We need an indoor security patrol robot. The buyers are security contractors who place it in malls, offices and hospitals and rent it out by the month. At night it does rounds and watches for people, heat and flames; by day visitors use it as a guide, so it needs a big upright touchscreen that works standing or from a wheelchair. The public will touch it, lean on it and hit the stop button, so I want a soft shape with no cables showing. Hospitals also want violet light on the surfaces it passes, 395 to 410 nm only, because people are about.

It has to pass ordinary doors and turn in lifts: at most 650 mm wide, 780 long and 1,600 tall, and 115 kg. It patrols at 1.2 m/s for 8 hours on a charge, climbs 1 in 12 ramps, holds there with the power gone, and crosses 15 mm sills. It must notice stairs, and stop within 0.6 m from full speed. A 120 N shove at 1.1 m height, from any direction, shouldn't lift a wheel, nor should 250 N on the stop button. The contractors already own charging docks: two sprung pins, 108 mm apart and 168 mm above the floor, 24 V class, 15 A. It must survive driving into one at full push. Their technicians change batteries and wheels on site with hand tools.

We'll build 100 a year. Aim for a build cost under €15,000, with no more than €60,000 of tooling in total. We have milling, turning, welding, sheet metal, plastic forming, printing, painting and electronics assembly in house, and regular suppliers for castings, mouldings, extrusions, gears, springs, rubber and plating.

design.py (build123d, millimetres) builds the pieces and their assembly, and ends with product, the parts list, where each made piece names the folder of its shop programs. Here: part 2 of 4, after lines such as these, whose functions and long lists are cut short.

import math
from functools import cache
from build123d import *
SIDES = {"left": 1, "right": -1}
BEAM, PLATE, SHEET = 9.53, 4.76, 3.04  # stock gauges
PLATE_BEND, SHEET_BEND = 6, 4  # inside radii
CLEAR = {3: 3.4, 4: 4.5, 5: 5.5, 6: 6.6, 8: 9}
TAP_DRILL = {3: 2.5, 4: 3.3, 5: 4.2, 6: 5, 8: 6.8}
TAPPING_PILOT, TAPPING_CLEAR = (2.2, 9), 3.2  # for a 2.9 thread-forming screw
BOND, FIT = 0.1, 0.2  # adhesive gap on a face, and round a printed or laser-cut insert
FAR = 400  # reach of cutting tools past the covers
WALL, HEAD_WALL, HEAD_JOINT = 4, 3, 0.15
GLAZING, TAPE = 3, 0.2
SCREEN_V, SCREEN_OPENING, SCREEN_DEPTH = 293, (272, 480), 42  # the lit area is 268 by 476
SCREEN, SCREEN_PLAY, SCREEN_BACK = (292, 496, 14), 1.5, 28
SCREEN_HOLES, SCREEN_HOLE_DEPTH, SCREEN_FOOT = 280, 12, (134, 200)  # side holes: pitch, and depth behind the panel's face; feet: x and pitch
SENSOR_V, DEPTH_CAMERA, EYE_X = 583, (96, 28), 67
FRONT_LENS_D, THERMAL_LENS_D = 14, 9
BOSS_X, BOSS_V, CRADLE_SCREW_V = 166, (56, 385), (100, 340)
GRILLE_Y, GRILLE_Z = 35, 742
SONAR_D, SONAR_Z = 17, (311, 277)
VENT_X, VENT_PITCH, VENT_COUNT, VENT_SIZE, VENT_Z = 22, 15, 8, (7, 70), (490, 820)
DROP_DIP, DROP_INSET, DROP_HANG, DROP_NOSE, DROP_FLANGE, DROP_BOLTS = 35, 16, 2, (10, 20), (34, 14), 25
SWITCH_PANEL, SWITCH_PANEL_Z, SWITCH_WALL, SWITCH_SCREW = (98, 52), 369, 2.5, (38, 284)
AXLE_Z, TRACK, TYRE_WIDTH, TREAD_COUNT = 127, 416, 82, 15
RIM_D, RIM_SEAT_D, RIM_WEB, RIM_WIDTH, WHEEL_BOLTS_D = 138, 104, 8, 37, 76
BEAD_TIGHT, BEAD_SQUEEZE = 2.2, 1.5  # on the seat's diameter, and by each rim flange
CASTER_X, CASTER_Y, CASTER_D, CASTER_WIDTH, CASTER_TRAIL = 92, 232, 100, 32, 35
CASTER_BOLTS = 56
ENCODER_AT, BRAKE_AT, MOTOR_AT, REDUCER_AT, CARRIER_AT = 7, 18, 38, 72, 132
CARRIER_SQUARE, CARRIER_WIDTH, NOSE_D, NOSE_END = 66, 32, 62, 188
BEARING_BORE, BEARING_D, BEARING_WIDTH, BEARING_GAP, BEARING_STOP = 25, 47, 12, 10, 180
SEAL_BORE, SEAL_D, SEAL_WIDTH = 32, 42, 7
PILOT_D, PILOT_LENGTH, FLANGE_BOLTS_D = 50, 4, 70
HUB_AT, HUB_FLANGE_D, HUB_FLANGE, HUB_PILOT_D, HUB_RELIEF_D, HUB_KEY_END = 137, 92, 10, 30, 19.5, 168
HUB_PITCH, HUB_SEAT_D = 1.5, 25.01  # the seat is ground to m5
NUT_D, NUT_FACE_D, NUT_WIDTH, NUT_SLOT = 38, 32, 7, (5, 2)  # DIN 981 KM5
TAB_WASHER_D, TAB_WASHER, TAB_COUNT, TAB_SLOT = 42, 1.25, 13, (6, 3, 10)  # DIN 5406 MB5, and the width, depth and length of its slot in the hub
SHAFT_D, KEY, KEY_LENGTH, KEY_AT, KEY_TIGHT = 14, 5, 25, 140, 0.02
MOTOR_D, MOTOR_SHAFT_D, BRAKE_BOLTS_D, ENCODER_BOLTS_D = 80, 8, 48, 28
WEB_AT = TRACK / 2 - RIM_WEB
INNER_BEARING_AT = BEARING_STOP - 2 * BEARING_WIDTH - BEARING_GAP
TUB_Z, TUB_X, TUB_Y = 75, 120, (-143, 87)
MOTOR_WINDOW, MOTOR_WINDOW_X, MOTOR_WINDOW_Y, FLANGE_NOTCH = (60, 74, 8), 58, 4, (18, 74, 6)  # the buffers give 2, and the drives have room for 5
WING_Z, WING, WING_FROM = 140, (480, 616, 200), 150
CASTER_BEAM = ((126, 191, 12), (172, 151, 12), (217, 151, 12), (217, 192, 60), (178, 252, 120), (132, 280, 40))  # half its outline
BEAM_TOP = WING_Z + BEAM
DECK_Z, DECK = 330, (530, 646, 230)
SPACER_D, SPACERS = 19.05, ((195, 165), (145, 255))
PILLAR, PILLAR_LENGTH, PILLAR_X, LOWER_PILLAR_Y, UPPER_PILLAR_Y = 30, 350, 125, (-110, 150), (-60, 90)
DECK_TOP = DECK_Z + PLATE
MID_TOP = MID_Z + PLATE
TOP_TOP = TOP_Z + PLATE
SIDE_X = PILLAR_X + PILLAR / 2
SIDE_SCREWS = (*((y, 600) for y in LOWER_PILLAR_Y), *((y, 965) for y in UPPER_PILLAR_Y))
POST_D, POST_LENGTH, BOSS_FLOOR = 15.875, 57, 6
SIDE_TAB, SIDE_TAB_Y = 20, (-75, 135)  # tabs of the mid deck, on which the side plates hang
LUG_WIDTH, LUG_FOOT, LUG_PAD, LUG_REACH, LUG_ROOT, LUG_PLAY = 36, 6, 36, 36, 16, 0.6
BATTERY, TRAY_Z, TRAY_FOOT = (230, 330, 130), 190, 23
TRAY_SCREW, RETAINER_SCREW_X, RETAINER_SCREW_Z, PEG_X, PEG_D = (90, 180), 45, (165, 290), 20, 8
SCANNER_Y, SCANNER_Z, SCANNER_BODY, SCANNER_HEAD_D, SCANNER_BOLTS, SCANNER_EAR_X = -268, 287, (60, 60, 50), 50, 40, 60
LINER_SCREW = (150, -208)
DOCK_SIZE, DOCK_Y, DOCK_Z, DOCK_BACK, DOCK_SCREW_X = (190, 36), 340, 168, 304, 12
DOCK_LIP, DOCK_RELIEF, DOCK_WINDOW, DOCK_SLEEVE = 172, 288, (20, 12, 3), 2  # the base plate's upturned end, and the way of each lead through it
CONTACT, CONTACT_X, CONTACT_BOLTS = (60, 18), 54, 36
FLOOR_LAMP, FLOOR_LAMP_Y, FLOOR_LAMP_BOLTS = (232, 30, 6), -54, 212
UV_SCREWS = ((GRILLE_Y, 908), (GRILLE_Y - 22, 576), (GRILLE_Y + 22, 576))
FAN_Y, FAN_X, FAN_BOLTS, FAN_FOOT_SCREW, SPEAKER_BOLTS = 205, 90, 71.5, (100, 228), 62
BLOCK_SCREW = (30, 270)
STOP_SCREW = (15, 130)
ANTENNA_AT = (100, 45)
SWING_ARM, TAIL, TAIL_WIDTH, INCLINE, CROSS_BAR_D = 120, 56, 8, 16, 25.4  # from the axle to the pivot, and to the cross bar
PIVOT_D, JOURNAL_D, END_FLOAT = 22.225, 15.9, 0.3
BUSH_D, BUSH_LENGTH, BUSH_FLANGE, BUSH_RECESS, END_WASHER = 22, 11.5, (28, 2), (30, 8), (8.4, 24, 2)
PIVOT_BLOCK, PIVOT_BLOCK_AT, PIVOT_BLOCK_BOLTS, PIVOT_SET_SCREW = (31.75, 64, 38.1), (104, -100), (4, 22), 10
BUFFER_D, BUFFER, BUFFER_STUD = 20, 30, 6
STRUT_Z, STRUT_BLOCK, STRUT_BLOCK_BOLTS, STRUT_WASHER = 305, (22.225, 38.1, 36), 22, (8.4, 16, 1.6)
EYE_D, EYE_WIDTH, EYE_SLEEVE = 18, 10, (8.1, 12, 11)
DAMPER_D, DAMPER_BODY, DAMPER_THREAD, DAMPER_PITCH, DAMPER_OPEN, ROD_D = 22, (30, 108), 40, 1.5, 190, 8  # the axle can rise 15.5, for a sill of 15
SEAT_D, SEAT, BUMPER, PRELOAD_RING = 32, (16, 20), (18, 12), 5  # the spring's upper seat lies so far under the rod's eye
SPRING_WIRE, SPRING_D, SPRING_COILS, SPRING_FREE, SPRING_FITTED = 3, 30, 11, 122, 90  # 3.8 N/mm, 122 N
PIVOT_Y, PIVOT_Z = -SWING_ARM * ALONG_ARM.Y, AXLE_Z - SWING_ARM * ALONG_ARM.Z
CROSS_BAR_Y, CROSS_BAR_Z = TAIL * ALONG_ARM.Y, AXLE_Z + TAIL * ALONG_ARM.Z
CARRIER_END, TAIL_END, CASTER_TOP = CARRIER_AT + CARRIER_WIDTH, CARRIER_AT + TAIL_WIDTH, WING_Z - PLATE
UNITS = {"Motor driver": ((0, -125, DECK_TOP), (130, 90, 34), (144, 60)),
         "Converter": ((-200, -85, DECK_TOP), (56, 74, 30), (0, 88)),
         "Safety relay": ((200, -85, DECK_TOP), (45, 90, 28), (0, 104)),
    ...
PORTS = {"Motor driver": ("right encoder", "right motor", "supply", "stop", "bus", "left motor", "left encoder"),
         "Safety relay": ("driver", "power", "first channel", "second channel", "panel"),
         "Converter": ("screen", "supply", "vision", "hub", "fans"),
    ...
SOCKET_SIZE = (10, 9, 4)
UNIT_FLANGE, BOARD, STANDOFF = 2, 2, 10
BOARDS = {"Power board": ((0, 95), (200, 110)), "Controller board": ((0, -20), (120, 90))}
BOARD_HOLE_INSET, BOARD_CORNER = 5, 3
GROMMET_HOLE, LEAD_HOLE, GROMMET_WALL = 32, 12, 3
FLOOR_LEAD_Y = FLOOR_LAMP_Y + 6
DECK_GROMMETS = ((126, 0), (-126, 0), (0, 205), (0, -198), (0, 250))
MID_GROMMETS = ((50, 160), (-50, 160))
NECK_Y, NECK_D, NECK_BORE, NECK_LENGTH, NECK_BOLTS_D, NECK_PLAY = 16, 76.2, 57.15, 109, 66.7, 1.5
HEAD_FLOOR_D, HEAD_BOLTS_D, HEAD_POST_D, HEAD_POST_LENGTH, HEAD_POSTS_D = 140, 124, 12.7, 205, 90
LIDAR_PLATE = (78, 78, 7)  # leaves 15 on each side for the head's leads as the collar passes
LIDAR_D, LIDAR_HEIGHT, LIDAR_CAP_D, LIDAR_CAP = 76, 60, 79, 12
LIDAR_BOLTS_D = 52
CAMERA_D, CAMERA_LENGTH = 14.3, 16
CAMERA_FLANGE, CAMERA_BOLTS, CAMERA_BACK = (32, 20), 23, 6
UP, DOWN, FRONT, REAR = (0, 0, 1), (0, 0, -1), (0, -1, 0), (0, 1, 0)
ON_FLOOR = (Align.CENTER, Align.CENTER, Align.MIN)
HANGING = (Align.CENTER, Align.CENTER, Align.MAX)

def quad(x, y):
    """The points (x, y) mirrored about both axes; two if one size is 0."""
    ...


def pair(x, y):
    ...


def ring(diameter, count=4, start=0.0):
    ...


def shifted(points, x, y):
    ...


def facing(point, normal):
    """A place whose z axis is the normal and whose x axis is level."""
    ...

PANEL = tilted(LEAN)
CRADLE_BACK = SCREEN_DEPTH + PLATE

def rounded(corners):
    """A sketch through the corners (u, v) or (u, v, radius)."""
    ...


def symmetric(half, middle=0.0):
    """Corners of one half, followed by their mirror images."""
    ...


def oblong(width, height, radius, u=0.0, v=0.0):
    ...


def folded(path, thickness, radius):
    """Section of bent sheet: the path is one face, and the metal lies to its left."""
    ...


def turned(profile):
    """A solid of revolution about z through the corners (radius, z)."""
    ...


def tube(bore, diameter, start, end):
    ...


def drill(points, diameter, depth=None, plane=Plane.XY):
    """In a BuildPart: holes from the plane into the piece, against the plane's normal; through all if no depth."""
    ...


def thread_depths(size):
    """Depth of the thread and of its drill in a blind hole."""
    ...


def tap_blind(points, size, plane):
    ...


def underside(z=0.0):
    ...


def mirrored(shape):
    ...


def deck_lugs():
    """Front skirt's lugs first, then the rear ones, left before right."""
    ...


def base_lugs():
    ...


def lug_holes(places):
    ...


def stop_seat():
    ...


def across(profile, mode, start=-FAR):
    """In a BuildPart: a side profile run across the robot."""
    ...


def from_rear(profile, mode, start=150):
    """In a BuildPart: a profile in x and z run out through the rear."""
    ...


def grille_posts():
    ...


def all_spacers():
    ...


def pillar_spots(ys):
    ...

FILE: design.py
def caster_bolts():
    """Of the front casters, then of the rear ones."""
    return [p for x, y in quad(CASTER_X, CASTER_Y) for p in shifted(quad(CASTER_BOLTS / 2, CASTER_BOLTS / 2), x, y)]


def pivot_block_bolts():
    return [(x, y + v) for x, y in pair(*PIVOT_BLOCK_AT) for v in PIVOT_BLOCK_BOLTS]


def strut_blocks():
    return pair(TAIL_END - STRUT_BLOCK[0] / 2, CROSS_BAR_Y)


def strut_block_bolts():
    return [p for spot in strut_blocks() for p in shifted(quad(0, STRUT_BLOCK_BOLTS / 2), *spot)]


def swing_to(z):
    """The axle's angle at which the cross bar stands at this height."""
    return math.degrees(math.asin((z - PIVOT_Z) / (SWING_ARM + TAIL))) - INCLINE


def swing_at(length):
    """The axle's angle at which the struts are this long between their eyes."""
    arm, y, z = SWING_ARM + TAIL, CROSS_BAR_Y - PIVOT_Y, STRUT_Z - PIVOT_Z
    base = math.hypot(y, z)
    return math.degrees(math.atan2(z, y) - math.acos((arm ** 2 + base ** 2 - length ** 2) / (2 * arm * base))) - INCLINE


DROOP = round(swing_to(TUB_Z + BUFFER + CROSS_BAR_D / 2), 2)
BUMP = round(swing_at(SEAT[1] + BUMPER[1] + DAMPER_BODY[1]), 2)


def buffers():
    """On the tub, where the cross bar comes down."""
    return pair(PIVOT_BLOCK_AT[0], round(PIVOT_Y + (SWING_ARM + TAIL) * math.cos(math.radians(INCLINE + DROOP))))


def dock_windows(grow):
    width, height, corner = DOCK_WINDOW
    return [oblong(width + 2 * grow, height + 2 * grow, corner + grow, x, z) for x, z in pair(CONTACT_X, DOCK_Z)]


def floor_lamp_bolts():
    return pair(FLOOR_LAMP_BOLTS / 2, FLOOR_LAMP_Y)


def unit_pattern(name):
    across_x, along_y = UNITS[name][2]
    return quad(across_x / 2, along_y / 2)


def unit_bolts(*names):
    return [p for name in names for p in shifted(unit_pattern(name), *UNITS[name][0][:2])]


def board_holes(name):
    width, depth = BOARDS[name][1]
    x, y = width / 2 - BOARD_HOLE_INSET, depth / 2 - BOARD_HOLE_INSET
    return quad(x, y) + quad(0, y) * (width > 120)


def port_spots(name):
    """A unit's sockets stand in a row along its longer side."""
    width, depth, _ = UNITS[name][1]
    count = len(PORTS[name])
    steps = [(k - (count - 1) / 2) * min(20, (max(width, depth) - 10) // count) for k in range(count)]
    return {port: (u, 0) if width > depth else (0, u) for port, u in zip(PORTS[name], steps)}


def standoff_spots():
    return [p for name, (at, _) in BOARDS.items() for p in shifted(board_holes(name), *at)]


def scanner_ears():
    return pair(SCANNER_EAR_X, SCANNER_Y)


def flat(outline, thickness, holes=(), windows=()):
    """A plate on z = 0; holes: (points, diameter)."""
    with BuildPart() as part:
        extrude(outline, thickness, dir=UP)
        for window in windows:
            extrude(window, thickness, dir=UP, mode=Mode.SUBTRACT)
        for points, diameter in holes:
            drill(points, diameter)
    return part.part


def disc(diameter):
    with BuildSketch() as sketch:
        Circle(diameter / 2)
    return sketch.sketch


@cache
def make_base_plate():
    """A tub for the drives between two wings. The motors sink into its windows and the reducers' flanges into its notches; its rear end is turned up behind the charging block.
    The edges of the tub, its windows and the wheel arches lie open to the hand and are broken 0.3; the break isn't drawn"""
    (front, rear), low, high = TUB_Y, TUB_Z - PLATE, WING_Z - PLATE
    arch = [(FAR, -WING_FROM), (FAR, WING_FROM), (TUB_X, WING_FROM, 8), (TUB_X, -WING_FROM - 20, 12), (TUB_X + 40, -WING_FROM, 20)]
    relief = [(FAR, DOCK_RELIEF), (FAR, FAR), (DOCK_LIP / 2, FAR), (DOCK_LIP / 2, DOCK_RELIEF, 4)]
    with BuildSketch() as plan:
        RectangleRounded(*WING)
        with Locations((0, WING[1] / 2)):
            Rectangle(DOCK_LIP, 40)
        for s in SIDES.values():
            add([rounded([(s * c[0], *c[1:]) for c in cut][::s]) for cut in (arch, relief)], mode=Mode.SUBTRACT)
        fillet([v for v in plan.vertices() if abs(v.X) > TUB_X + 60 and abs(abs(v.Y) - WING_FROM) < 1], 6)
        with Locations(*pair(MOTOR_WINDOW_X, MOTOR_WINDOW_Y)):
            RectangleRounded(*MOTOR_WINDOW, mode=Mode.SUBTRACT)
        with Locations(*pair(TUB_X, MOTOR_WINDOW_Y)):
            RectangleRounded(*FLANGE_NOTCH, mode=Mode.SUBTRACT)
    with BuildPart() as part:
        across(folded([(-FAR, high), (front, high), (front, low), (rear, low), (rear, high), (DOCK_BACK, high), (DOCK_BACK, DOCK_Z + DOCK_SIZE[1] / 2)], PLATE, PLATE_BEND), Mode.ADD)
        extrude(plan.sketch, 200, mode=Mode.INTERSECT)
        fillet(part.edges().filter_by(Axis.Y).group_by(Axis.Z)[-1], 6)
        for window in dock_windows(DOCK_SLEEVE + 2 * FIT):
            from_rear(window, Mode.SUBTRACT)
        drill(pair(DOCK_SCREW_X, DOCK_Z), 4, plane=Plane.XZ)
        drill(pivot_block_bolts() + all_spacers(), CLEAR[8])
        drill(caster_bolts(), CLEAR[6])
        drill(buffers(), 6)
        drill(quad(*TRAY_SCREW) + lug_holes(base_lugs()) + floor_lamp_bolts(), 4)
        drill([(0, FLOOR_LEAD_Y)], LEAD_HOLE)
    return part.part


@cache
def make_caster_beam():
    """Lies on a wing, under four deck spacers, and takes the screws of two casters: a sill's blow goes through it to the spacers."""
    def rear(points):
        return [p for p in points if p[1] > 0]
    return flat(rounded(symmetric(CASTER_BEAM)), BEAM, [(rear(caster_bolts()), 6), (rear(all_spacers()), CLEAR[8]), (rear(lug_holes(base_lugs())), CLEAR[8])])


@cache
def make_deck():
    tapped_4 = lug_holes(deck_lugs()[2:]) + pair(*LINER_SCREW) + pair(*SWITCH_SCREW) + scanner_ears() + unit_bolts("Motor driver", "Converter", "Safety relay")
    windows = [oblong(SCANNER_BODY[0] + 6, SCANNER_BODY[1] + 6, 4, 0, SCANNER_Y), *[oblong(52, 80, 20, x, y) for x, y in pair(205, 85)],
               *[oblong(66, 60, 20, x, y) for x, y in pair(80, 225)]]
    windows += [Pos(0, 0, -DECK_TOP) * lug * oblong(40, 200, 2, 20 - LUG_ROOT - 1.5) for lug in deck_lugs()[2:4]]  # flats for the front skirt's side lugs
    return flat(oblong(*DECK), PLATE, [(all_spacers() + pillar_spots(LOWER_PILLAR_Y), CLEAR[8]), (tapped_4, 4), (standoff_spots(), 3),
                                       (strut_block_bolts(), CLEAR[6]), (DECK_GROMMETS, GROMMET_HOLE)], windows)


@cache
def make_mid_deck():
    half, tip = SIDE_X - 1, SIDE_X + SHEET - FIT
    tabs = [c for y in SIDE_TAB_Y for c in ((half, y - SIDE_TAB / 2), (tip, y - SIDE_TAB / 2, 1), (tip, y + SIDE_TAB / 2, 1), (half, y + SIDE_TAB / 2))]
    outline = rounded(symmetric([(half, -150, 12), *tabs, (half, 240, 20), (55, 286, 12)]))
    tapped_4 = unit_bolts("Navigation computer", "Vision computer", "Ethernet switch") + pair(*FAN_FOOT_SCREW) + pair(*BLOCK_SCREW)
    return flat(outline, PLATE, [(pillar_spots(LOWER_PILLAR_Y + UPPER_PILLAR_Y), CLEAR[8]), (tapped_4, 4), (MID_GROMMETS, GROMMET_HOLE)], [oblong(120, 90, 20, 0, 60)])


@cache
def make_top_plate():
    outline = rounded(symmetric([(SIDE_X, -78, 8), (SIDE_X, 106, 12), (35, 166, 10)]))
    return flat(outline, PLATE, [(pillar_spots(UPPER_PILLAR_Y), CLEAR[8]), (shifted(ring(NECK_BOLTS_D), 0, NECK_Y), CLEAR[5]), ([(0, NECK_Y)], GROMMET_HOLE),
                                 (pair(*STOP_SCREW) + unit_bolts("USB hub"), 4), (pair(*ANTENNA_AT), 6)])


def pillar_section():
    """30 x 30 profile with four 8 slots."""
    half = PILLAR / 2
    slot = rounded(symmetric([(4.1, half + 1), (4.1, half - 2.2, 0.5), (8.2, half - 2.2, 0.5), (8.2, half - 4.8, 0.5), (4.2, 6.2, 0.5)]))
    with BuildSketch() as sketch:
        RectangleRounded(PILLAR, PILLAR, 2)
        for turn in range(0, 360, 90):
            add(Rot(0, 0, turn) * slot, mode=Mode.SUBTRACT)
        Circle(TAP_DRILL[8] / 2, mode=Mode.SUBTRACT)
    return sketch.sketch


@cache
def make_pillar():
    with BuildPart() as part:
        extrude(pillar_section(), PILLAR_LENGTH)
        for end in (underside(), Plane.XY.offset(PILLAR_LENGTH)):
            drill([(0, 0)], 8, thread_depths(8)[0], end)
    return part.part


# Bars tapped at both ends: diameter, length, thread at z = 0, thread at the other end
BARS = {"Deck spacer": (SPACER_D, DECK_Z - BEAM_TOP, 8, 8), "Cover post": (POST_D, POST_LENGTH, 5, 4), "Head post": (HEAD_POST_D, HEAD_POST_LENGTH, 4, 4),
        "Cross bar": (CROSS_BAR_D, 2 * CARRIER_AT, 8, 8)}
LEAD_IN = 0.5


def tapped_bar(name):
    diameter, length, low, high = BARS[name]
    with BuildPart() as part:
        Cylinder(diameter / 2, length, align=ON_FLOOR)
        chamfer(part.edges().filter_by(GeomType.CIRCLE), LEAD_IN)
        tap_blind([(0, 0)], low, underside())
        tap_blind([(0, 0)], high, Plane.XY.offset(length))
    return part.part


@cache
def make_deck_spacer():
    return tapped_bar("Deck spacer")


@cache
def make_cover_post():
    return tapped_bar("Cover post")


@cache
def make_head_post():
    return tapped_bar("Head post")


@cache
def make_battery_tray():
    leg, under = BATTERY[1] / 2 - PLATE, TRAY_Z - PLATE
    toe = leg + TRAY_FOOT + PLATE
    with BuildPart() as part:
        extrude(Plane.YZ * folded([(-toe, WING_Z), (-leg, WING_Z), (-leg, under), (leg, under), (leg, WING_Z), (toe, WING_Z)], PLATE, PLATE_BEND), BATTERY[0] / 2, both=True)
        drill(quad(*TRAY_SCREW), CLEAR[4])
        drill(pair(RETAINER_SCREW_X, RETAINER_SCREW_Z[0]), 4, plane=Plane.XZ)
        for y, length in ((-100, 50), (0, 90), (100, 50)):
            extrude(oblong(184, length, 12, 0, y), 200, mode=Mode.SUBTRACT)
    return part.part


@cache
def make_battery_retainer():
    """Screwed to the tray's leg, with a lip over the battery. The front one takes the battery's pegs, the rear one its screws."""
    end, top = BATTERY[1] / 2, TRAY_Z + BATTERY[2] + 0.5
    with BuildPart() as part:
        extrude(Plane.YZ * folded([(end - 24, top), (end, top), (end, RETAINER_SCREW_Z[0] - 10)], SHEET, SHEET_BEND), RETAINER_SCREW_X + 14, both=True)
        drill([p for z in RETAINER_SCREW_Z for p in pair(RETAINER_SCREW_X, z)], CLEAR[4], plane=Plane.XZ)
        drill(pair(PEG_X, RETAINER_SCREW_Z[1]), PEG_D + 1, plane=Plane.XZ)
        extrude(Plane.XZ * oblong(70, 80, 15, 0, 230), FAR, both=True, mode=Mode.SUBTRACT)
    return part.part


@cache
def make_scanner_bracket():
    inner, ear, under = SCANNER_BODY[0] / 2 + 10, SCANNER_EAR_X + 12, DECK_Z - SHEET
    leg, low = inner + SHEET, SCANNER_Z - SHEET
    with BuildPart() as part:
        extrude(Plane.XZ * folded([(-ear, under), (-leg, under), (-leg, low), (leg, low), (leg, under), (ear, under)], SHEET, SHEET_BEND), SCANNER_BODY[1] / 2, both=True)
        drill(pair(SCANNER_EAR_X, 0), CLEAR[4])
        drill(quad(SCANNER_BOLTS / 2, SCANNER_BOLTS / 2), CLEAR[3])
    return part.part


def behind_panel(v, depth):
    """(y, z) of a point that lies depth behind the black panel's face."""
    return tuple(PANEL.from_local_coords((0, v, -depth)))[1:]


@cache
def make_left_side_plate():
    """Ties the pillars together, and carries the cradle on its flange and the side shell on its posts."""
    face, (low, high) = CRADLE_BACK, (CRADLE_SCREW_V[0] - 24, CRADLE_SCREW_V[1] + 24)
    web = face + 20
    bottom, top = behind_panel(BOSS_V[0] - 22, web), behind_panel(520, web)
    outline = rounded([bottom, (168, bottom[1], 12), (168, 690, 60), (108, top[1], 12), (*top, 12)])
    along = Plane(PANEL.from_local_coords((0, high, 0)), x_dir=(1, 0, 0), z_dir=-PANEL.y_dir)
    with BuildPart() as part:
        extrude(Plane.YZ.offset(SIDE_X) * outline, SHEET, dir=(1, 0, 0))
        extrude(along * folded([(BOSS_X + 14, -face), (SIDE_X, -face), (SIDE_X, -web - 5)], SHEET, SHEET_BEND), high - low, dir=along.z_dir)
        drill([(BOSS_X, v) for v in CRADLE_SCREW_V], CLEAR[4], plane=PANEL)
        drill([*SIDE_SCREWS, *grille_posts()], CLEAR[5], plane=Plane.YZ)
        drill(UV_SCREWS, 3, plane=Plane.YZ)
        across(oblong(130, 250, 30, GRILLE_Y, GRILLE_Z), Mode.SUBTRACT)
        with Locations(*[(SIDE_X, y, MID_TOP) for y in SIDE_TAB_Y]):
            Box(4 * SHEET, SIDE_TAB + 2 * FIT, PLATE + 3 * FIT, align=HANGING, mode=Mode.SUBTRACT)
    return part.part


@cache
def make_right_side_plate():
    return mirrored(make_left_side_plate())


def screen_feet():
    return shifted(quad(SCREEN_FOOT[0], SCREEN_FOOT[1] / 2), 0, SCREEN_V)


def screen_holes():
    """Places of the module's side holes, about the middle of the panel's opening, facing outward."""
    return [facing((x, v, -SCREEN_HOLE_DEPTH), (x, 0, 0)) for x, v in quad(SCREEN[0] / 2, SCREEN_HOLES / 2)]


@cache
def make_screen_bracket():
    """Holds the module by its side holes, just behind the black panel; turned round for the right side."""
    side, (foot_x, pitch) = SCREEN[0] / 2 + SHEET, SCREEN_FOOT
    with BuildPart() as part:
        extrude(Plane.XZ * folded([(foot_x - 10, -SCREEN_DEPTH), (side, -SCREEN_DEPTH), (side, 4.2 - SCREEN_HOLE_DEPTH)], SHEET, SHEET_BEND), SCREEN_HOLES / 2 + 10, both=True)
        drill(shifted(quad(0, pitch / 2), foot_x, 0), 4)
        drill(pair(SCREEN_HOLES / 2, -SCREEN_HOLE_DEPTH), CLEAR[3], plane=Plane.YZ)
    return part.part


SENSOR_X, SENSOR_BOLTS = {"Depth camera": 0, "Front camera": EYE_X, "Thermal camera": -EYE_X}, {"Depth camera": (45, 0), "Front camera": (0, 18), "Thermal camera": (0, 18)}


def sensor_bolts():
    return [p for name, (u, v) in SENSOR_BOLTS.items() for p in shifted(quad(u / 2, v / 2), SENSOR_X[name], SENSOR_V)]


@cache
def make_cradle():
    wide = BOSS_X + 14
    outline = rounded(symmetric([(wide, BOSS_V[0] - 22, 8), (wide, BOSS_V[1] + 20, 20), (EYE_X + 18, SENSOR_V - 40, 30), (EYE_X + 18, SENSOR_V + 18, 8)]))
    return flat(outline, PLATE, [([p for v in BOSS_V for p in pair(BOSS_X, v)] + screen_feet(), CLEAR[4]), ([p for v in CRADLE_SCREW_V for p in pair(BOSS_X, v)], 4), (sensor_bolts(), CLEAR[3])],
                [oblong(250, 140, 25, 0, 140), oblong(156, 130, 12, 0, 455), *[oblong(60, 130, 20, x, SCREEN_V + 10) for x in (105, -105)]])


FAN_Z = VENT_Z[1]


def fan_bolts():
    return [(x + s * FAN_BOLTS / 2, FAN_Z + s * math.copysign(FAN_BOLTS / 2, x)) for x in (FAN_X, -FAN_X) for s in (1, -1)]


def speaker_bolts():
    return [(s * SPEAKER_BOLTS / 2, FAN_Z + s * SPEAKER_BOLTS / 2) for s in (1, -1)]


@cache
def make_fan_bracket():
    with BuildPart() as part:
        extrude(Plane.YZ * folded([(FAN_Y, FAN_Z + 46), (FAN_Y, MID_TOP), (FAN_FOOT_SCREW[1] + 10, MID_TOP)], PLATE, PLATE_BEND), FAN_X + 44, both=True)
        drill(pair(*FAN_FOOT_SCREW), CLEAR[4])
        drill(pair(FAN_X, FAN_Z), 76, plane=Plane.XZ)
        drill([(0, FAN_Z)], 60, plane=Plane.XZ)
        drill(fan_bolts(), 4, plane=Plane.XZ)
        drill(speaker_bolts(), 3, plane=Plane.XZ)
        extrude(Plane.XZ * oblong(160, 40, 15, 0, MID_TOP + 54), FAR, both=True, mode=Mode.SUBTRACT)
    return part.part


@cache
def make_stop_bracket():
    seat = Plane(stop_seat())
    way = seat.y_dir * (1 if seat.y_dir.Y > 0 else -1)
    high, corner = seat.origin - way * 20, seat.origin + way * 30
    heel = corner - seat.z_dir * ((corner.Z - TOP_TOP) / seat.z_dir.Z)
    with BuildPart() as part:
        extrude(Plane.YZ * folded([(STOP_SCREW[1] - 10, TOP_TOP), (heel.Y, TOP_TOP), (corner.Y, corner.Z), (high.Y, high.Z)], SHEET, SHEET_BEND), STOP_SCREW[0] + 9, both=True)
        drill([(0, 0)], 22.3, SHEET + 2, seat.offset(1))  # IEC 60947-5-1 mounting hole
        drill(pair(*STOP_SCREW), CLEAR[4], SHEET + 2, Plane.XY.offset(TOP_TOP + SHEET + 1))
    return part.part


def contact_bolts():
    return [p for x in (CONTACT_X, -CONTACT_X) for p in shifted(pair(CONTACT_BOLTS / 2, 0), x, DOCK_Z)]


DOCK_WALL, DOCK_RIM, DOCK_WELL = 5.5, 3, 9


@cache
def make_charging_block():
    """A pillar under each contact stands on the base plate's upturned end, so the dock's push only squeezes the nylon. Its sleeves locate it, and keep the leads off the steel."""
    (width, height), depth = DOCK_SIZE, DOCK_Y - DOCK_BACK
    face, back = Plane.XZ.offset(-DOCK_Y), Plane.XZ.offset(-DOCK_BACK)
    with BuildSketch() as hollow:
        add(oblong(width - 2 * DOCK_RIM, height - 2 * DOCK_RIM, 7 - DOCK_RIM, 0, DOCK_Z))
        with Locations(*pair(CONTACT_X, DOCK_Z)):
            RectangleRounded(CONTACT[0], CONTACT[1] + 2, 4, mode=Mode.SUBTRACT)
        with Locations((0, DOCK_Z)):
            Rectangle(2 * CONTACT_X, DOCK_WELL + 2 * DOCK_RIM, mode=Mode.SUBTRACT)
    with BuildPart() as part:
        extrude(face * oblong(width, height, 7, 0, DOCK_Z), depth, dir=FRONT)
        extrude(back * hollow.sketch, depth - DOCK_WALL, dir=REAR, mode=Mode.SUBTRACT)
        for sleeve, window in zip(dock_windows(DOCK_SLEEVE), dock_windows(0)):  # the terminals are screwed straight to the brass
            extrude(back * sleeve, PLATE + 2, dir=FRONT)
            from_rear(window, Mode.SUBTRACT)
        drill(contact_bolts(), DOCK_WELL, depth - DOCK_WALL, back)
        drill(pair(DOCK_SCREW_X, DOCK_Z), DOCK_WELL, depth - DOCK_WALL, back.offset(-DOCK_WALL))
        drill(contact_bolts() + pair(DOCK_SCREW_X, DOCK_Z), CLEAR[4], plane=Plane.XZ)
    return part.part


@cache
def make_contact():
    return flat(oblong(*CONTACT, CONTACT[1] / 2 - 1), PLATE, [([(0, 0), *pair(CONTACT_BOLTS / 2, 0)], 4)])


def bare_board(name):
    return flat(oblong(*BOARDS[name][1], BOARD_CORNER), BOARD, [(board_holes(name), 3.2)])


@cache
def make_power_board():
    return bare_board("Power board")


@cache
def make_controller_board():
    return bare_board("Controller board")


@cache
def make_neck():
    with BuildPart() as part:
        add(tube(NECK_BORE, NECK_D, 0, NECK_LENGTH))
        chamfer(part.edges().filter_by(GeomType.CIRCLE).group_by(SortBy.RADIUS)[-1], LEAD_IN)
        tap_blind(ring(NECK_BOLTS_D), 5, underside())
        tap_blind(ring(NECK_BOLTS_D), 5, Plane.XY.offset(NECK_LENGTH))
    return part.part

@cache
def make_head_floor():
    return flat(disc(HEAD_FLOOR_D), PLATE, [(ring(NECK_BOLTS_D), CLEAR[5]), (ring(HEAD_BOLTS_D) + ring(HEAD_POSTS_D, 4, 45), CLEAR[4]), ([(0, 0)], GROMMET_HOLE)])


@cache
def make_lidar_plate():
    return flat(oblong(*LIDAR_PLATE), PLATE, [(ring(HEAD_POSTS_D, 4, 45) + ring(LIDAR_BOLTS_D), CLEAR[4]), ([(0, 0)], 24)])


# ---------------------------------------------------------------- drive and suspension; z runs outward along the axle

def carrier_outline():
    half = [(TAIL + 15, 13, 10), (CARRIER_SQUARE / 2, CARRIER_SQUARE / 2, 8), (-CARRIER_SQUARE / 2, CARRIER_SQUARE / 2, 40), (-SWING_ARM - 20, 19, 14)]
    return rounded(half + [(u, -v, radius) for u, v, radius in reversed(half)])


@cache
def make_wheel_carrier():
    """One arm of the axle, turned over for the right side. Both bearings go in from the reducer's side; the strut stands on its thin tail."""
    mouth = CARRIER_AT + PILOT_LENGTH
    with BuildPart() as part:
        extrude(Plane.XY.offset(CARRIER_AT) * carrier_outline(), CARRIER_WIDTH, dir=UP)
        with Locations((CARRIER_SQUARE / 2, 0, TAIL_END)):
            Box(TAIL, CARRIER_SQUARE, CARRIER_WIDTH, align=(Align.MIN, Align.CENTER, Align.MIN), mode=Mode.SUBTRACT)
        add(tube(0, NOSE_D, CARRIER_AT, NOSE_END))
        add(turned([(0, CARRIER_AT), (PILOT_D / 2 + LEAD_IN, CARRIER_AT), (PILOT_D / 2, CARRIER_AT + LEAD_IN), (PILOT_D / 2, mouth), (BEARING_D / 2 + LEAD_IN, mouth),
                    (BEARING_D / 2, mouth + LEAD_IN), (BEARING_D / 2, BEARING_STOP), (SEAL_D / 2, BEARING_STOP), (SEAL_D / 2, NOSE_END - LEAD_IN),
                    (SEAL_D / 2 + LEAD_IN, NOSE_END), (0, NOSE_END)]), mode=Mode.SUBTRACT)
        tap_blind(ring(FLANGE_BOLTS_D, 4, 45), 5, underside(CARRIER_AT))
        drill([(-SWING_ARM, 0)], BUSH_D)
        drill([(-SWING_ARM, 0)], *BUSH_RECESS, Plane.XY.offset(CARRIER_END))
        chamfer([e for e in part.edges().filter_by(GeomType.CIRCLE) if abs(e.radius - BUSH_D / 2) < 0.01], LEAD_IN)
        drill([(TAIL, 0)], CLEAR[8])
    return part.part


@cache
def make_cross_bar():
    return tapped_bar("Cross bar")


@cache
def make_strut_block():
    """Hangs under the deck, and takes the screw of a strut's upper eye."""
    with BuildPart() as part:
        Box(*STRUT_BLOCK, align=HANGING)
        drill([(0, STRUT_Z - DECK_Z)], 8, plane=Plane.YZ)
        tap_blind(quad(0, STRUT_BLOCK_BOLTS / 2), 6, Plane.XY)
    return part.part


@cache
def make_spring():
    with BuildPart() as part:
        add(tube(SPRING_D - 2 * SPRING_WIRE, SPRING_D, 0, SPRING_FITTED))
    return part.part


PIVOT_SHOULDER = CARRIER_AT - BUSH_FLANGE[1] - END_FLOAT / 2
PIVOT_END = CARRIER_END - BUSH_RECESS[1] + BUSH_FLANGE[1] + END_FLOAT / 2
JOURNAL_PROFILE = [(JOURNAL_D / 2 - LEAD_IN, PIVOT_END), (JOURNAL_D / 2, PIVOT_END - LEAD_IN), (JOURNAL_D / 2, PIVOT_SHOULDER),
                   (PIVOT_D / 2 - LEAD_IN, PIVOT_SHOULDER), (PIVOT_D / 2, PIVOT_SHOULDER - LEAD_IN)]
PIVOT_BORE, PIVOT_IN_BLOCK = PIVOT_D + 0.03, (PIVOT_Y - PIVOT_BLOCK_AT[1], PIVOT_Z - TUB_Z)


@cache
def make_pivot_shaft():
    """One shaft carries both arms, which keeps the wheels in line."""
    with BuildPart() as part:
        add(turned([(0, PIVOT_END), *JOURNAL_PROFILE, *[(r, -z) for r, z in reversed(JOURNAL_PROFILE)], (0, -PIVOT_END)]))
        tap_blind([(0, 0)], 8, Plane.XY.offset(PIVOT_END))
        tap_blind([(0, 0)], 8, underside(-PIVOT_END))
    return part.part


@cache
def make_pivot_block():
    """Both are slid on the shaft before they are screwed to the tub, so their bores line up."""
    y, z = PIVOT_IN_BLOCK
    with BuildPart() as part:
        Box(*PIVOT_BLOCK, align=ON_FLOOR)
        drill([(y, z)], PIVOT_BORE, plane=Plane.YZ)
        drill([(0, y)], 6, PIVOT_BLOCK[2] - z, Plane.XY.offset(PIVOT_BLOCK[2]))
        tap_blind([(0, -v) for v in PIVOT_BLOCK_BOLTS], 8, underside())
    return part.part


HUB_PROFILE = [(BEARING_BORE / 2 - 1, HUB_AT), (BEARING_BORE / 2, HUB_AT + 1), (BEARING_BORE / 2, INNER_BEARING_AT), (HUB_SEAT_D / 2, INNER_BEARING_AT + 1),
               (HUB_SEAT_D / 2, BEARING_STOP), (SEAL_BORE / 2 - LEAD_IN, BEARING_STOP), (SEAL_BORE / 2, BEARING_STOP + 1),
               (SEAL_BORE / 2, WEB_AT - HUB_FLANGE), (HUB_FLANGE_D / 2, WEB_AT - HUB_FLANGE), (HUB_FLANGE_D / 2, WEB_AT), (HUB_PILOT_D / 2 - 0.03, WEB_AT),
               (HUB_PILOT_D / 2 - 0.03, WEB_AT + 2 * RIM_WEB - 2), (HUB_PILOT_D / 2 - 1, WEB_AT + 2 * RIM_WEB - 1)]
HUB_END, KEYWAY_TO = HUB_PROFILE[-1][1], SHAFT_D / 2 + 2.3
HUB_GROOVE = (INNER_BEARING_AT - 0.5, 2.5, BEARING_BORE - 1.6)  # thread relief: start, width, diameter
TAB_SLOT_CORNER = 2.5


@cache
def make_hub():
    with BuildPart() as part:
        add(turned([(0, HUB_AT), *HUB_PROFILE, (0, HUB_END)]))
        start, width, diameter = HUB_GROOVE
        add(tube(diameter, 40, start, start + width), mode=Mode.SUBTRACT)
        drill([(0, 0)], SHAFT_D)
        drill([(0, 0)], HUB_RELIEF_D, HUB_END - HUB_KEY_END, Plane.XY.offset(HUB_END))
        with Locations((0, 0, HUB_AT)):  # DIN 6885 keyway
            Box(KEYWAY_TO, KEY, HUB_KEY_END - HUB_AT, align=(Align.MIN, Align.CENTER, Align.MIN), mode=Mode.SUBTRACT)
        width, depth, length = TAB_SLOT  # opposite the keyway
        extrude(Plane.XY.offset(HUB_AT) * oblong(4 * depth, width, TAB_SLOT_CORNER, -BEARING_BORE / 2 - depth), length, mode=Mode.SUBTRACT)
        drill(ring(WHEEL_BOLTS_D, 4, 30), 8)
    return part.part


RIM_OUTSIDE = [(RIM_SEAT_D / 2 - 1, 0), (RIM_SEAT_D / 2, 1), (RIM_SEAT_D / 2, 22), (RIM_D / 2, RIM_WIDTH - 5), (RIM_D / 2, RIM_WIDTH - 1), (RIM_D / 2 - 1, RIM_WIDTH)]
RIM_INSIDE = [(RIM_D / 2 - 4, RIM_WIDTH), (RIM_SEAT_D / 2 - 4, 26), (RIM_SEAT_D / 2 - 4, RIM_WEB), (HUB_PILOT_D / 2 + LEAD_IN, RIM_WEB), (HUB_PILOT_D / 2, RIM_WEB - LEAD_IN), (HUB_PILOT_D / 2, 0)]


@cache
def make_rim_half():
    with BuildPart() as part:
        add(turned(RIM_OUTSIDE + RIM_INSIDE))
        drill(ring(WHEEL_BOLTS_D), CLEAR[8])
    return part.part


INNER_SPACER, OUTER_SPACER = (BEARING_BORE + 0.2, 31), (TAB_WASHER_D + 1.5, BEARING_D - 0.1)


@cache
def make_inner_spacer():
    with BuildPart() as part:
        add(tube(*INNER_SPACER, 0, BEARING_GAP))
    return part.part


@cache
def make_outer_spacer():
    with BuildPart() as part:
        add(tube(*OUTER_SPACER, 0, BEARING_GAP))
    return part.part


BUSH_BORE, BUSH_TIGHT = 16.03, 0.07  # pressing in closes the bore to 0.06 of play
BUSH_PROFILE = [(BUSH_D / 2 - LEAD_IN, -BUSH_LENGTH), ((BUSH_D + BUSH_TIGHT) / 2, 1 - BUSH_LENGTH), ((BUSH_D + BUSH_TIGHT) / 2, 0), (BUSH_FLANGE[0] / 2, 0), (BUSH_FLANGE[0] / 2, BUSH_FLANGE[1])]


@cache
def make_bush():
    with BuildPart() as part:
        add(turned([(BUSH_BORE / 2, -BUSH_LENGTH), *BUSH_PROFILE, (BUSH_BORE / 2, BUSH_PROFILE[-1][1])]))
    return part.part


# ---------------------------------------------------------------- bought parts

def solid_of(*shapes):
    with BuildPart() as part:
        add(list(shapes))
    return part.part


def block(width, depth, height, radius=3, z=0.0):
    with BuildPart() as part:
        extrude(Plane.XY.offset(z) * oblong(width, depth, radius), height)
    return part.part


@cache
def make_screw(kind):
    standard, size = kind.split()
    d, length = map(float, size[1:].split("x"))
    tip = [(0, -length), (0.4 * d, -length), (d / 2, 0.1 * d - length)]
    if standard == "ISO4762":
        r = {3: 2.75, 4: 3.5, 5: 4.25, 6: 5, 8: 6.5}[d]
        head, key = [(d / 2, 0), (r, 0), (r, 0.9 * d), (0.9 * r, d), (0, d)], {3: 2.5, 4: 3, 5: 4, 6: 5, 8: 6}[d]
    elif standard == "ISO7380":
        r = {3: 2.85, 4: 3.8, 5: 4.75, 6: 5.25, 8: 7}[d]
        head, key = [(d / 2, 0), (r, 0), (r, 0.08 * d), (0.9 * r, 0.22 * d), (0.5 * r, 0.55 * d), (0, 0.55 * d)], {3: 2, 4: 2.5, 5: 3, 6: 4, 8: 5}[d]
    else:
        head, key = [(d / 2, -0.62 * d), (1.12 * d, 0), (0, 0)], 2.5
    with BuildPart() as part:
        add(turned(tip + head))
        with BuildSketch(Plane.XY.offset(head[-1][1])):
            RegularPolygon(key / 2, 6, major_radius=False)
        extrude(amount=-0.35 * d, mode=Mode.SUBTRACT)
    return part.part


@cache
def make_tapping_screw():
    with BuildPart() as part:
        add(turned([(0, -9.5), (0.3, -9.5), (1.45, -7.18), (1.45, 0), (2.75, 0), (2.75, 1.39), (1.8, 2.41), (0, 2.41)]))
        with Locations((0, 0, 2.41)):
            for turn in (0, 90):
                Box(2.8, 0.6, 1.3, rotation=(0, 0, turn), align=HANGING, mode=Mode.SUBTRACT)
    return part.part


@cache
def make_set_screw():
    with BuildPart() as part:
        add(turned([(0, -PIVOT_SET_SCREW), (2.4, -PIVOT_SET_SCREW), (3, 0.6 - PIVOT_SET_SCREW), (3, 0), (0, 0)]))
        with BuildSketch():
            RegularPolygon(1.5, 6, major_radius=False)
        extrude(amount=-3.9, mode=Mode.SUBTRACT)
    return part.part


@cache
def make_buffer():
    return solid_of(turned([(0, -BUFFER_STUD), (3, -BUFFER_STUD), (3, 0), (BUFFER_D / 2, 0), (BUFFER_D / 2, BUFFER), (0, BUFFER)]))


@cache
def make_tyre():
    r, half = AXLE_Z, TYRE_WIDTH / 2
    side = [((RIM_SEAT_D - BEAD_TIGHT) / 2, 21.4 + BEAD_SQUEEZE), (RIM_D / 2, RIM_WIDTH - 5 + BEAD_SQUEEZE), (RIM_D / 2 + 2, RIM_WIDTH - 2), (88, half, 30), (r, half, 6)]
    zigzag = [(3, 0), (12, 4), (18, -3), (30, 3), (36, 0), (half + 2, 6)]
    groove = rounded([(v - 2, u) for u, v in zigzag] + [(v + 2, u) for u, v in reversed(zigzag)])
    cutter = Solid.extrude(Plane.YZ.offset(r - 8) * groove.face(), (10, 0, 0))
    with BuildPart() as part:
        add(turned(side + [(c[0], -c[1], *c[2:]) for c in reversed(side)]))
        add([Rot(0, 0, 360 / TREAD_COUNT * (k + row / 2) - 90 + 6) * Rot(180 * row, 0, 0) * cutter for k in range(TREAD_COUNT) for row in (0, 1)], mode=Mode.SUBTRACT)
    return part.part


CASTER_PLATE, CASTER_RACE = 3, 8


@cache
def make_caster_plate():
    with BuildPart() as part:
        add(block(CASTER_BOLTS + 16, CASTER_BOLTS + 16, CASTER_PLATE, 8, CASTER_TOP - CASTER_PLATE))
        add(tube(0, 50, CASTER_TOP - CASTER_PLATE - CASTER_RACE, CASTER_TOP))
        drill([(0, 0)], 20.1, CASTER_RACE, underside(CASTER_TOP - CASTER_PLATE - CASTER_RACE))
        drill(quad(CASTER_BOLTS / 2, CASTER_BOLTS / 2), CLEAR[6])
    return part.part


@cache
def make_caster_fork():
    top, axle, half = CASTER_TOP - CASTER_PLATE - CASTER_RACE - 0.05, Plane((0, -CASTER_TRAIL, CASTER_D / 2), z_dir=(1, 0, 0)), CASTER_WIDTH / 2 + 6
    with BuildPart() as part:
        extrude(Plane.YZ * rounded([(-24, top, 6), (-44, top - 20, 20), (-46, 32, 10), (-22, 36, 12), (-10, 68, 30), (20, 92, 20), (24, top, 6)]), half, both=True)
        fillet([e for e in part.edges() if abs(abs(e.center().X) - half) < 0.01], 2.5)
        add(axle * tube(0, CASTER_D + 6, -CASTER_WIDTH / 2 - 1.5, CASTER_WIDTH / 2 + 1.5), mode=Mode.SUBTRACT)
        for s in (1, -1):  # thread guards
            add(axle * turned([(0, s * (half - 5.9)), (36, s * (half - 5.9)), (36, s * (half - 4.5)), (30, s * (half - 3)), (0, s * (half - 2))]))
        add(axle * tube(0, 10, 3 - half, half - 3))
        add(tube(0, 20, top - 5, top + CASTER_RACE - 0.5))
    return part.part


@cache
def make_caster_wheel():
    half = CASTER_WIDTH / 2
    with BuildPart() as part:
        add(turned([(5.05, -half), (CASTER_D / 2, -half, 7), (CASTER_D / 2, half, 7), (5.05, half)]))
    return part.part


REDUCER_FLANGE, REDUCER_INPUT_END, PLANETS_AT = 10, 95, 86


@cache
def make_reducer_housing():
    with BuildPart() as part:
        add(tube(0, 60, REDUCER_AT, CARRIER_AT))
        add(block(62, 62, REDUCER_FLANGE, 5, CARRIER_AT - REDUCER_FLANGE))
        add(tube(0, PILOT_D, CARRIER_AT, CARRIER_AT + PILOT_LENGTH))
        for turn in (0, 90):
            add(Rot(0, 0, turn) * block(MOTOR_D, 12, 12, 5, REDUCER_AT))
        add(turned([(0, REDUCER_AT), (15, REDUCER_AT), (15, REDUCER_AT + 3), (10.05, REDUCER_AT + 3), (10.05, PLANETS_AT - 0.1), (23.05, PLANETS_AT - 0.1),
                    (23.05, 126.1), (8.55, 126.1), (8.55, 140), (0, 140)]), mode=Mode.SUBTRACT)
        drill(ring(FLANGE_BOLTS_D, 4, 45), CLEAR[5])
        drill(ring(FLANGE_BOLTS_D), 4, 12, underside(REDUCER_AT))
    return part.part


def key_shape(tight=0.0):
    with BuildPart() as part:
        with BuildSketch(Plane.YZ.offset(SHAFT_D / 2 - 3)):
            with Locations((0, KEY_AT + KEY_LENGTH / 2)):
                SlotOverall(KEY_LENGTH, KEY - tight, rotation=90)
        extrude(amount=KEY)
    return part.part


@cache
def make_key():
    return key_shape()


@cache
def make_reducer_output():
    with BuildPart() as part:
        add(turned([(0, REDUCER_INPUT_END + 0.2), (10.2, REDUCER_INPUT_END + 0.2), (10.2, PLANETS_AT), (23, PLANETS_AT), (23, 126), (8.5, 126), (8.5, HUB_AT - 1), (SHAFT_D / 2 - 0.01, HUB_AT - 1),
                    (SHAFT_D / 2 - 0.01, HUB_KEY_END - 1.5), (SHAFT_D / 2 - LEAD_IN, HUB_KEY_END - 1), (0, HUB_KEY_END - 1)]))
        add(key_shape(KEY_TIGHT), mode=Mode.SUBTRACT)  # DIN 6885 keyseat, P9
    return part.part


def flatted(start, end, play=0.0):
    """A length of the motor's shaft with its flat."""
    with BuildPart() as part:
        add(tube(0, MOTOR_SHAFT_D + play, start, end))
        split(bisect_by=Plane.YZ.offset((MOTOR_SHAFT_D + play) / 2 - 0.5), keep=Keep.BOTTOM)
    return part.part


def on_shaft(shape, start, end, play=0.0):
    with BuildPart() as part:
        add(shape)
        add(flatted(start, end, play), mode=Mode.SUBTRACT)
    return part.part


@cache
def make_reducer_input():
    return on_shaft(tube(0, 20, REDUCER_AT + 4, REDUCER_INPUT_END), REDUCER_AT, REDUCER_INPUT_END - 2)


@cache
def make_motor_stator():
    with BuildPart() as part:
        add(turned([(4.05, MOTOR_AT), (MOTOR_D / 2, MOTOR_AT, 1), (MOTOR_D / 2, REDUCER_AT), (14.98, REDUCER_AT), (14.98, REDUCER_AT + 2), (4.05, REDUCER_AT + 2),
                    (4.05, REDUCER_AT - 5), (20, REDUCER_AT - 5), (20, MOTOR_AT + 7), (4.05, MOTOR_AT + 7)]))
        drill(ring(FLANGE_BOLTS_D), CLEAR[4])
        drill(ring(BRAKE_BOLTS_D, 2, 45), 3, 7, Plane.XY.offset(MOTOR_AT + 7))
    return part.part


@cache
def make_motor_rotor():
    return solid_of(flatted(ENCODER_AT + 2, MOTOR_AT), tube(0, MOTOR_SHAFT_D, MOTOR_AT, REDUCER_AT + 3), flatted(REDUCER_AT + 3, REDUCER_INPUT_END - 3),
                    tube(0, 39, MOTOR_AT + 7.1, REDUCER_AT - 5.1))


@cache
def make_brake():
    with BuildPart() as part:
        add(turned([(4.5, BRAKE_AT), (28, BRAKE_AT), (28, MOTOR_AT), (4.5, MOTOR_AT), (4.5, MOTOR_AT - 2), (19.1, MOTOR_AT - 2), (19.1, MOTOR_AT - 6), (4.5, MOTOR_AT - 6)]))
        drill(ring(BRAKE_BOLTS_D, 2, 45), CLEAR[3])
        drill(ring(ENCODER_BOLTS_D, 2, 135), 3, 7, Plane.XY.offset(BRAKE_AT + 7))
    return part.part


@cache
def make_brake_disc():
    return on_shaft(tube(0, 38, MOTOR_AT - 5.9, MOTOR_AT - 2.1), 0, MOTOR_AT, 0.04)


@cache
def make_encoder():
    with BuildPart() as part:
        add(turned([(0, ENCODER_AT), (18, ENCODER_AT), (18, BRAKE_AT), (4.5, BRAKE_AT), (4.5, BRAKE_AT - 2), (10.1, BRAKE_AT - 2), (10.1, BRAKE_AT - 6), (4.5, BRAKE_AT - 6),
                    (4.5, ENCODER_AT + 1.5), (0, ENCODER_AT + 1.5)]))
        drill(ring(ENCODER_BOLTS_D, 2, 135), CLEAR[3])
    return part.part


@cache
def make_encoder_disc():
    return on_shaft(tube(0, 20, BRAKE_AT - 5.9, BRAKE_AT - 2.1), 0, MOTOR_AT, 0.04)


@cache
def make_ring(bore, diameter, width):
    """Bearing rings, seals, washers and the like, standing on z = 0."""
    return solid_of(tube(bore, diameter, 0, width))


@cache
def make_lock_nut():
    width, depth = NUT_SLOT
    with BuildPart() as part:
        add(turned([(BEARING_BORE / 2, 0), (NUT_D / 2, 0), (NUT_D / 2, NUT_WIDTH - 1.7), (NUT_FACE_D / 2, NUT_WIDTH), (BEARING_BORE / 2, NUT_WIDTH)]))
        with PolarLocations(NUT_D / 2, 4):
            Box(2 * depth, width, 3 * NUT_WIDTH, mode=Mode.SUBTRACT)
    return part.part


@cache
def make_tab_washer():
    """Its inner tab lies in the hub's slot, and one outer tab is bent down into a slot of the nut."""
    bore, face, tip, tab = BEARING_BORE / 2 + 0.05, NUT_FACE_D / 2, TAB_WASHER_D / 2, NUT_SLOT[0] - FIT
    dish, floor = (tip - face) * math.tan(math.radians(25)), NUT_D / 2 - NUT_SLOT[1] + BOND
    with BuildSketch() as star:
        Circle(face)
        with PolarLocations(face, TAB_COUNT - 1, 360 / TAB_COUNT, 360 - 360 / TAB_COUNT):
            Rectangle(2 * (tip - face), tab)
    with BuildPart() as part:
        add(turned([(bore, 0), (face, 0), (tip, -dish), (tip, TAB_WASHER - dish), (face, TAB_WASHER), (bore, TAB_WASHER)]))
        extrude(star.sketch, 5, both=True, mode=Mode.INTERSECT)
        extrude(Plane.XZ * folded([(face - 1, 0), (floor, 0), (floor, -4)], TAB_WASHER, 0.3), tab / 2, both=True)
        extrude(oblong(4, tab, 0.5, -BEARING_BORE / 2), TAB_WASHER)
    return part.part


def damper_eye():
    """About the origin, with its axis along x."""
    return Plane.YZ * tube(EYE_SLEEVE[1] + 0.06, EYE_D, -EYE_WIDTH / 2, EYE_WIDTH / 2)


PISTON_D, PISTON, ROD_GUIDE = 18, 6, 8


@cache
def make_damper_body():
    low, high = DAMPER_BODY
    with BuildPart() as part:
        add(turned([(0, EYE_D / 2 - 2), (EYE_WIDTH / 2 - 1, EYE_D / 2 - 2), (EYE_WIDTH / 2 - 1, low), (DAMPER_D / 2, low), (DAMPER_D / 2, high), (0, high)]))
        add(damper_eye())
        drill([(0, 0)], ROD_D + 0.06, ROD_GUIDE, Plane.XY.offset(high))
        drill([(0, 0)], PISTON_D + 0.06, 62, Plane.XY.offset(high - ROD_GUIDE))
    return part.part


@cache
def make_damper_rod():
    """It hangs from its eye, with the spring's seat and the piston."""
    piston, (top, seat) = DAMPER_BODY[1] - ROD_GUIDE - DAMPER_OPEN, SEAT
    with BuildPart() as part:
        add(turned([(0, 2 - EYE_D / 2), (ROD_D / 2, 2 - EYE_D / 2), (ROD_D / 2, -top), (SEAT_D / 2, -top), (SEAT_D / 2, -seat), (ROD_D / 2, -seat),
                    (ROD_D / 2, piston), (PISTON_D / 2, piston), (PISTON_D / 2, piston - PISTON), (0, piston - PISTON)]))
        add(damper_eye())
    return part.part


@cache
def make_preload_ring():
    with BuildPart() as part:
        add(tube(DAMPER_D, SEAT_D, 0, PRELOAD_RING))
        with PolarLocations(SEAT_D / 2, 4):
            Box(3, 4, 3 * PRELOAD_RING, mode=Mode.SUBTRACT)
    return part.part


@cache
def make_insert():
    return solid_of(tube(4, 5, -8, 0))


TERMINAL_LEAF, TERMINAL_BARREL = 0.8, (6.5, 0, 12)


@cache
def make_ring_terminal():
    x, _, height = TERMINAL_BARREL
    with BuildPart() as part:
        with BuildSketch():
            Circle(4.25)
            Rectangle(x, 3.6, align=(Align.MIN, Align.CENTER))
        extrude(amount=TERMINAL_LEAF)
        add(Pos(x, 0) * tube(0, 4, 0, height))
        drill([(0, 0)], 4.3)
    return part.part


@cache
def make_slot_nut():
    """Its face toward the slot's lips lies on z = 0, its length along y."""
    with BuildPart() as part:
        extrude(Plane.XZ * rounded(symmetric([(3.9, -5.6), (7.6, -2), (7.6, 0), (3.9, 0), (3.9, 1.5)])), 10, both=True)
        drill([(0, 0)], 5)
        with Locations((0, 6.5, -4.6)):  # the sprung ball, which bears on the slot's floor
            Sphere(2)
    return part.part


@cache
def make_standoff():
    with BuildPart() as part:
        with BuildSketch():
            RegularPolygon(2.75, 6, major_radius=False)
        extrude(amount=STANDOFF)
        add(tube(0, 3, -5, 0))
        drill([(0, 0)], 3, 7, Plane.XY.offset(STANDOFF))
    return part.part


@cache
def make_grommet(hole):
    r, bore, lip = hole / 2, hole / 2 - GROMMET_WALL, hole / 2 + hole / 16
    return solid_of(turned([(bore, -1.5), (lip, -1.5), (lip, 0), (r, 0), (r, PLATE), (lip, PLATE), (lip, PLATE + 1.5), (bore, PLATE + 1.5)]))


BATTERY_PLUG = (88, 285)


@cache
def make_battery():
    width, length, height = BATTERY
    with BuildPart() as part:
        Box(width, length, height, align=ON_FLOOR)
        fillet(part.edges().filter_by(Axis.X).group_by(Axis.Z)[-1], 5)
        with Locations((BATTERY_PLUG[0], length / 2, BATTERY_PLUG[1] - TRAY_Z)):
            Box(36, 40, 16)
        drill(pair(RETAINER_SCREW_X, RETAINER_SCREW_Z[1] - TRAY_Z), 4, 10, Plane.XZ.offset(10 - length / 2))
        for x, z in pair(PEG_X, RETAINER_SCREW_Z[1] - TRAY_Z):
            add(facing((x, -length / 2, z), FRONT) * turned([(0, 0), (PEG_D / 2, 0), (PEG_D / 2, 5), (PEG_D / 4, 9), (0, 9)]))
        with BuildSketch(Plane.XY.offset(36)):  # handle
            with Locations((0, length / 2)):
                RectangleRounded(64, 52, 8)
                RectangleRounded(54, 42, 4, mode=Mode.SUBTRACT)
        extrude(amount=14)
    return part.part


@cache
def make_unit(name):
    """A cased unit on a screwed flange, with its sockets, and ribs if it is tall enough to need them."""
    _, (width, depth, height), (across_x, along_y) = UNITS[name]
    with BuildPart() as part:
        add(block(width, depth, height))
        add(block(max(width, across_x + 12), max(depth, along_y + 12), UNIT_FLANGE))
        if height >= 30:
            with Locations((0, 0, height)):
                with GridLocations(10, 1, int(width // 10) - 1, 1):
                    Box(6, depth, 12, mode=Mode.SUBTRACT)
        with Locations(*[(u, v, height - 6) for u, v in port_spots(name).values()]):
            Box(*SOCKET_SIZE[:2], 6 + SOCKET_SIZE[2], align=ON_FLOOR)
        drill(unit_pattern(name), CLEAR[4])
    return part.part


@cache
def make_touchscreen():
    """The black panel is its bezel; its video and touch boards lie under a cover on its back."""
    back = -GLAZING - TAPE - SCREEN[2]
    with BuildPart() as part:
        add(block(*SCREEN, 1, back))
        add(block(160, 340, SCREEN_BACK + back, 10, -SCREEN_BACK))
        for place in screen_holes():
            drill([(0, 0)], 3, 5, Plane(place))
    return part.part


@cache
def make_sensor(name):
    """A camera behind the black panel, whose front lies flush in it."""
    u, v = SENSOR_BOLTS[name]
    with BuildPart() as part:
        if name == "Depth camera":
            add(block(*DEPTH_CAMERA, SCREEN_DEPTH, 4, -SCREEN_DEPTH))
            drill([(-37, 5), (0, 5), (38, 5)], 7, 0.6)
            extrude(oblong(22, 9, 3, 17, 5), 0.6, dir=DOWN, mode=Mode.SUBTRACT)
        else:
            lens = FRONT_LENS_D if name == "Front camera" else THERMAL_LENS_D
            add(block(26, 26, SCREEN_DEPTH - 16, 2, -SCREEN_DEPTH))
            add(tube(0, lens, -16, 0))
            drill([(0, 0)], lens - 4, 0.8)
        drill(quad(u / 2, v / 2), 3, 8, underside(-SCREEN_DEPTH))
    return part.part


@cache
def make_barrel_sensor():
    """A board camera or flame sensor in a barrel, looking along z."""
    with BuildPart() as part:
        add(tube(0, CAMERA_D, -CAMERA_LENGTH, 0))
        add(block(*CAMERA_FLANGE, UNIT_FLANGE, 3, -CAMERA_LENGTH - UNIT_FLANGE))
        add(block(15, 15, CAMERA_BACK, 2, -CAMERA_LENGTH - CAMERA_BACK))
        drill(pair(CAMERA_BOLTS / 2, 0), TAPPING_CLEAR)
        drill([(0, 0)], CAMERA_D - 5, 0.8)
    return part.part


@cache
def make_scanner():
    with BuildPart() as part:
        add(block(*SCANNER_BODY, 5))
        add(turned([(0, SCANNER_BODY[2]), (SCANNER_HEAD_D / 2, SCANNER_BODY[2]), (SCANNER_HEAD_D / 2, 66), (SCANNER_HEAD_D / 2 - 4, 87, 3), (0, 87)]))
        drill(quad(SCANNER_BOLTS / 2, SCANNER_BOLTS / 2), 3, 8, underside())
    return part.part


@cache
def make_lidar():
    with BuildPart() as part:
        add(tube(0, LIDAR_D, 0, LIDAR_HEIGHT))
        drill(ring(LIDAR_BOLTS_D), 4, 10, underside())
    return part.part


@cache
def make_lidar_cap():
    return solid_of(turned([(0, 0), (LIDAR_CAP_D / 2, 0, 1), (LIDAR_CAP_D / 2, LIDAR_CAP, 3), (0, LIDAR_CAP)]))


@cache
def make_sonar():
    r = SONAR_D / 2 - BOND
    return solid_of(turned([(0, 0), (0, -20), (r + 2, -20), (r + 2, -WALL - 0.45), (r, -WALL - 0.45), (r, 0, 0.6)]))


@cache
def make_microphone():
    return solid_of(turned([(0, -5), (11, -5), (11, -0.6), (5, -0.15), (0, 0)]))


@cache
def make_uv_lamp():
    """A wedge whose lit face follows the grille; it stands on the side plate at z = 0, with its x along the robot's y."""
    low, high = grille_posts()[-1][1] + 16 - GRILLE_Z, grille_posts()[0][1] - 16 - GRILLE_Z
    with BuildPart() as part:
        extrude(rounded(symmetric([(98, low, 12), (72, high, 12)])), 110)
        split(bisect_by=Plane((0, high, 58), z_dir=(0, math.sin(math.radians(7)), math.cos(math.radians(7)))), keep=Keep.BOTTOM)
        extrude(rounded(symmetric([(30, low - 17, 5), (30, low + 10), (8, high - 10), (8, high + 17, 5)])), UNIT_FLANGE)
        drill([(y - GRILLE_Y, z - GRILLE_Z) for y, z in UV_SCREWS], CLEAR[3])
    return part.part


@cache
def make_floor_lamp():
    with BuildPart() as part:
        add(block(*FLOOR_LAMP, 4, -FLOOR_LAMP[2]))
        add(Pos(0, FLOOR_LEAD_Y - FLOOR_LAMP_Y) * tube(0, LEAD_HOLE - 1, 0, PLATE + 1))  # the lead's gland
        drill(pair(FLOOR_LAMP_BOLTS / 2, 0), CLEAR[4])
    return part.part


DROP_LENGTH = DROP_NOSE[1] + 10


@cache
def make_drop_sensor():
    """It looks along z."""
    nose_d, nose = DROP_NOSE
    with BuildPart() as part:
        add(tube(0, nose_d, -nose, 0))
        add(block(*DROP_FLANGE, UNIT_FLANGE, 2, -nose - UNIT_FLANGE))
        add(block(16, DROP_FLANGE[1] - 2, DROP_LENGTH - nose, 2, -DROP_LENGTH))
        drill(pair(DROP_BOLTS / 2, 0), TAPPING_CLEAR)
    return part.part


FAN_DEPTH = 25


@cache
def make_fan():
    with BuildPart() as part:
        add(block(80, 80, FAN_DEPTH, 4))
        add(tube(34, 76, 0, FAN_DEPTH), mode=Mode.SUBTRACT)
        with Locations((0, 0, FAN_DEPTH / 2)):
            with PolarLocations(27, 7):
                Box(24, 20, 1.5, rotation=(40, 0, 0))
        drill(quad(FAN_BOLTS / 2, FAN_BOLTS / 2), CLEAR[4])
    return part.part


@cache
def make_speaker():
    with BuildPart() as part:
        add(block(SPEAKER_BOLTS + 12, SPEAKER_BOLTS + 12, UNIT_FLANGE, 5))
        add(turned([(0, 0), (33, 0), (33, 34, 5), (0, 34)]))
        add(turned([(0, 0), (28, 0), (8, 10), (0, 10)]), mode=Mode.SUBTRACT)
        drill(quad(SPEAKER_BOLTS / 2, SPEAKER_BOLTS / 2), CLEAR[3])
    return part.part


@cache
def make_stop_button():
    return solid_of(turned([(0, -12), (11, -12), (11, 0), (14, 0), (14, 16), (10, 18), (10, 26), (21, 26), (21, 35, 5), (0, 37)]))
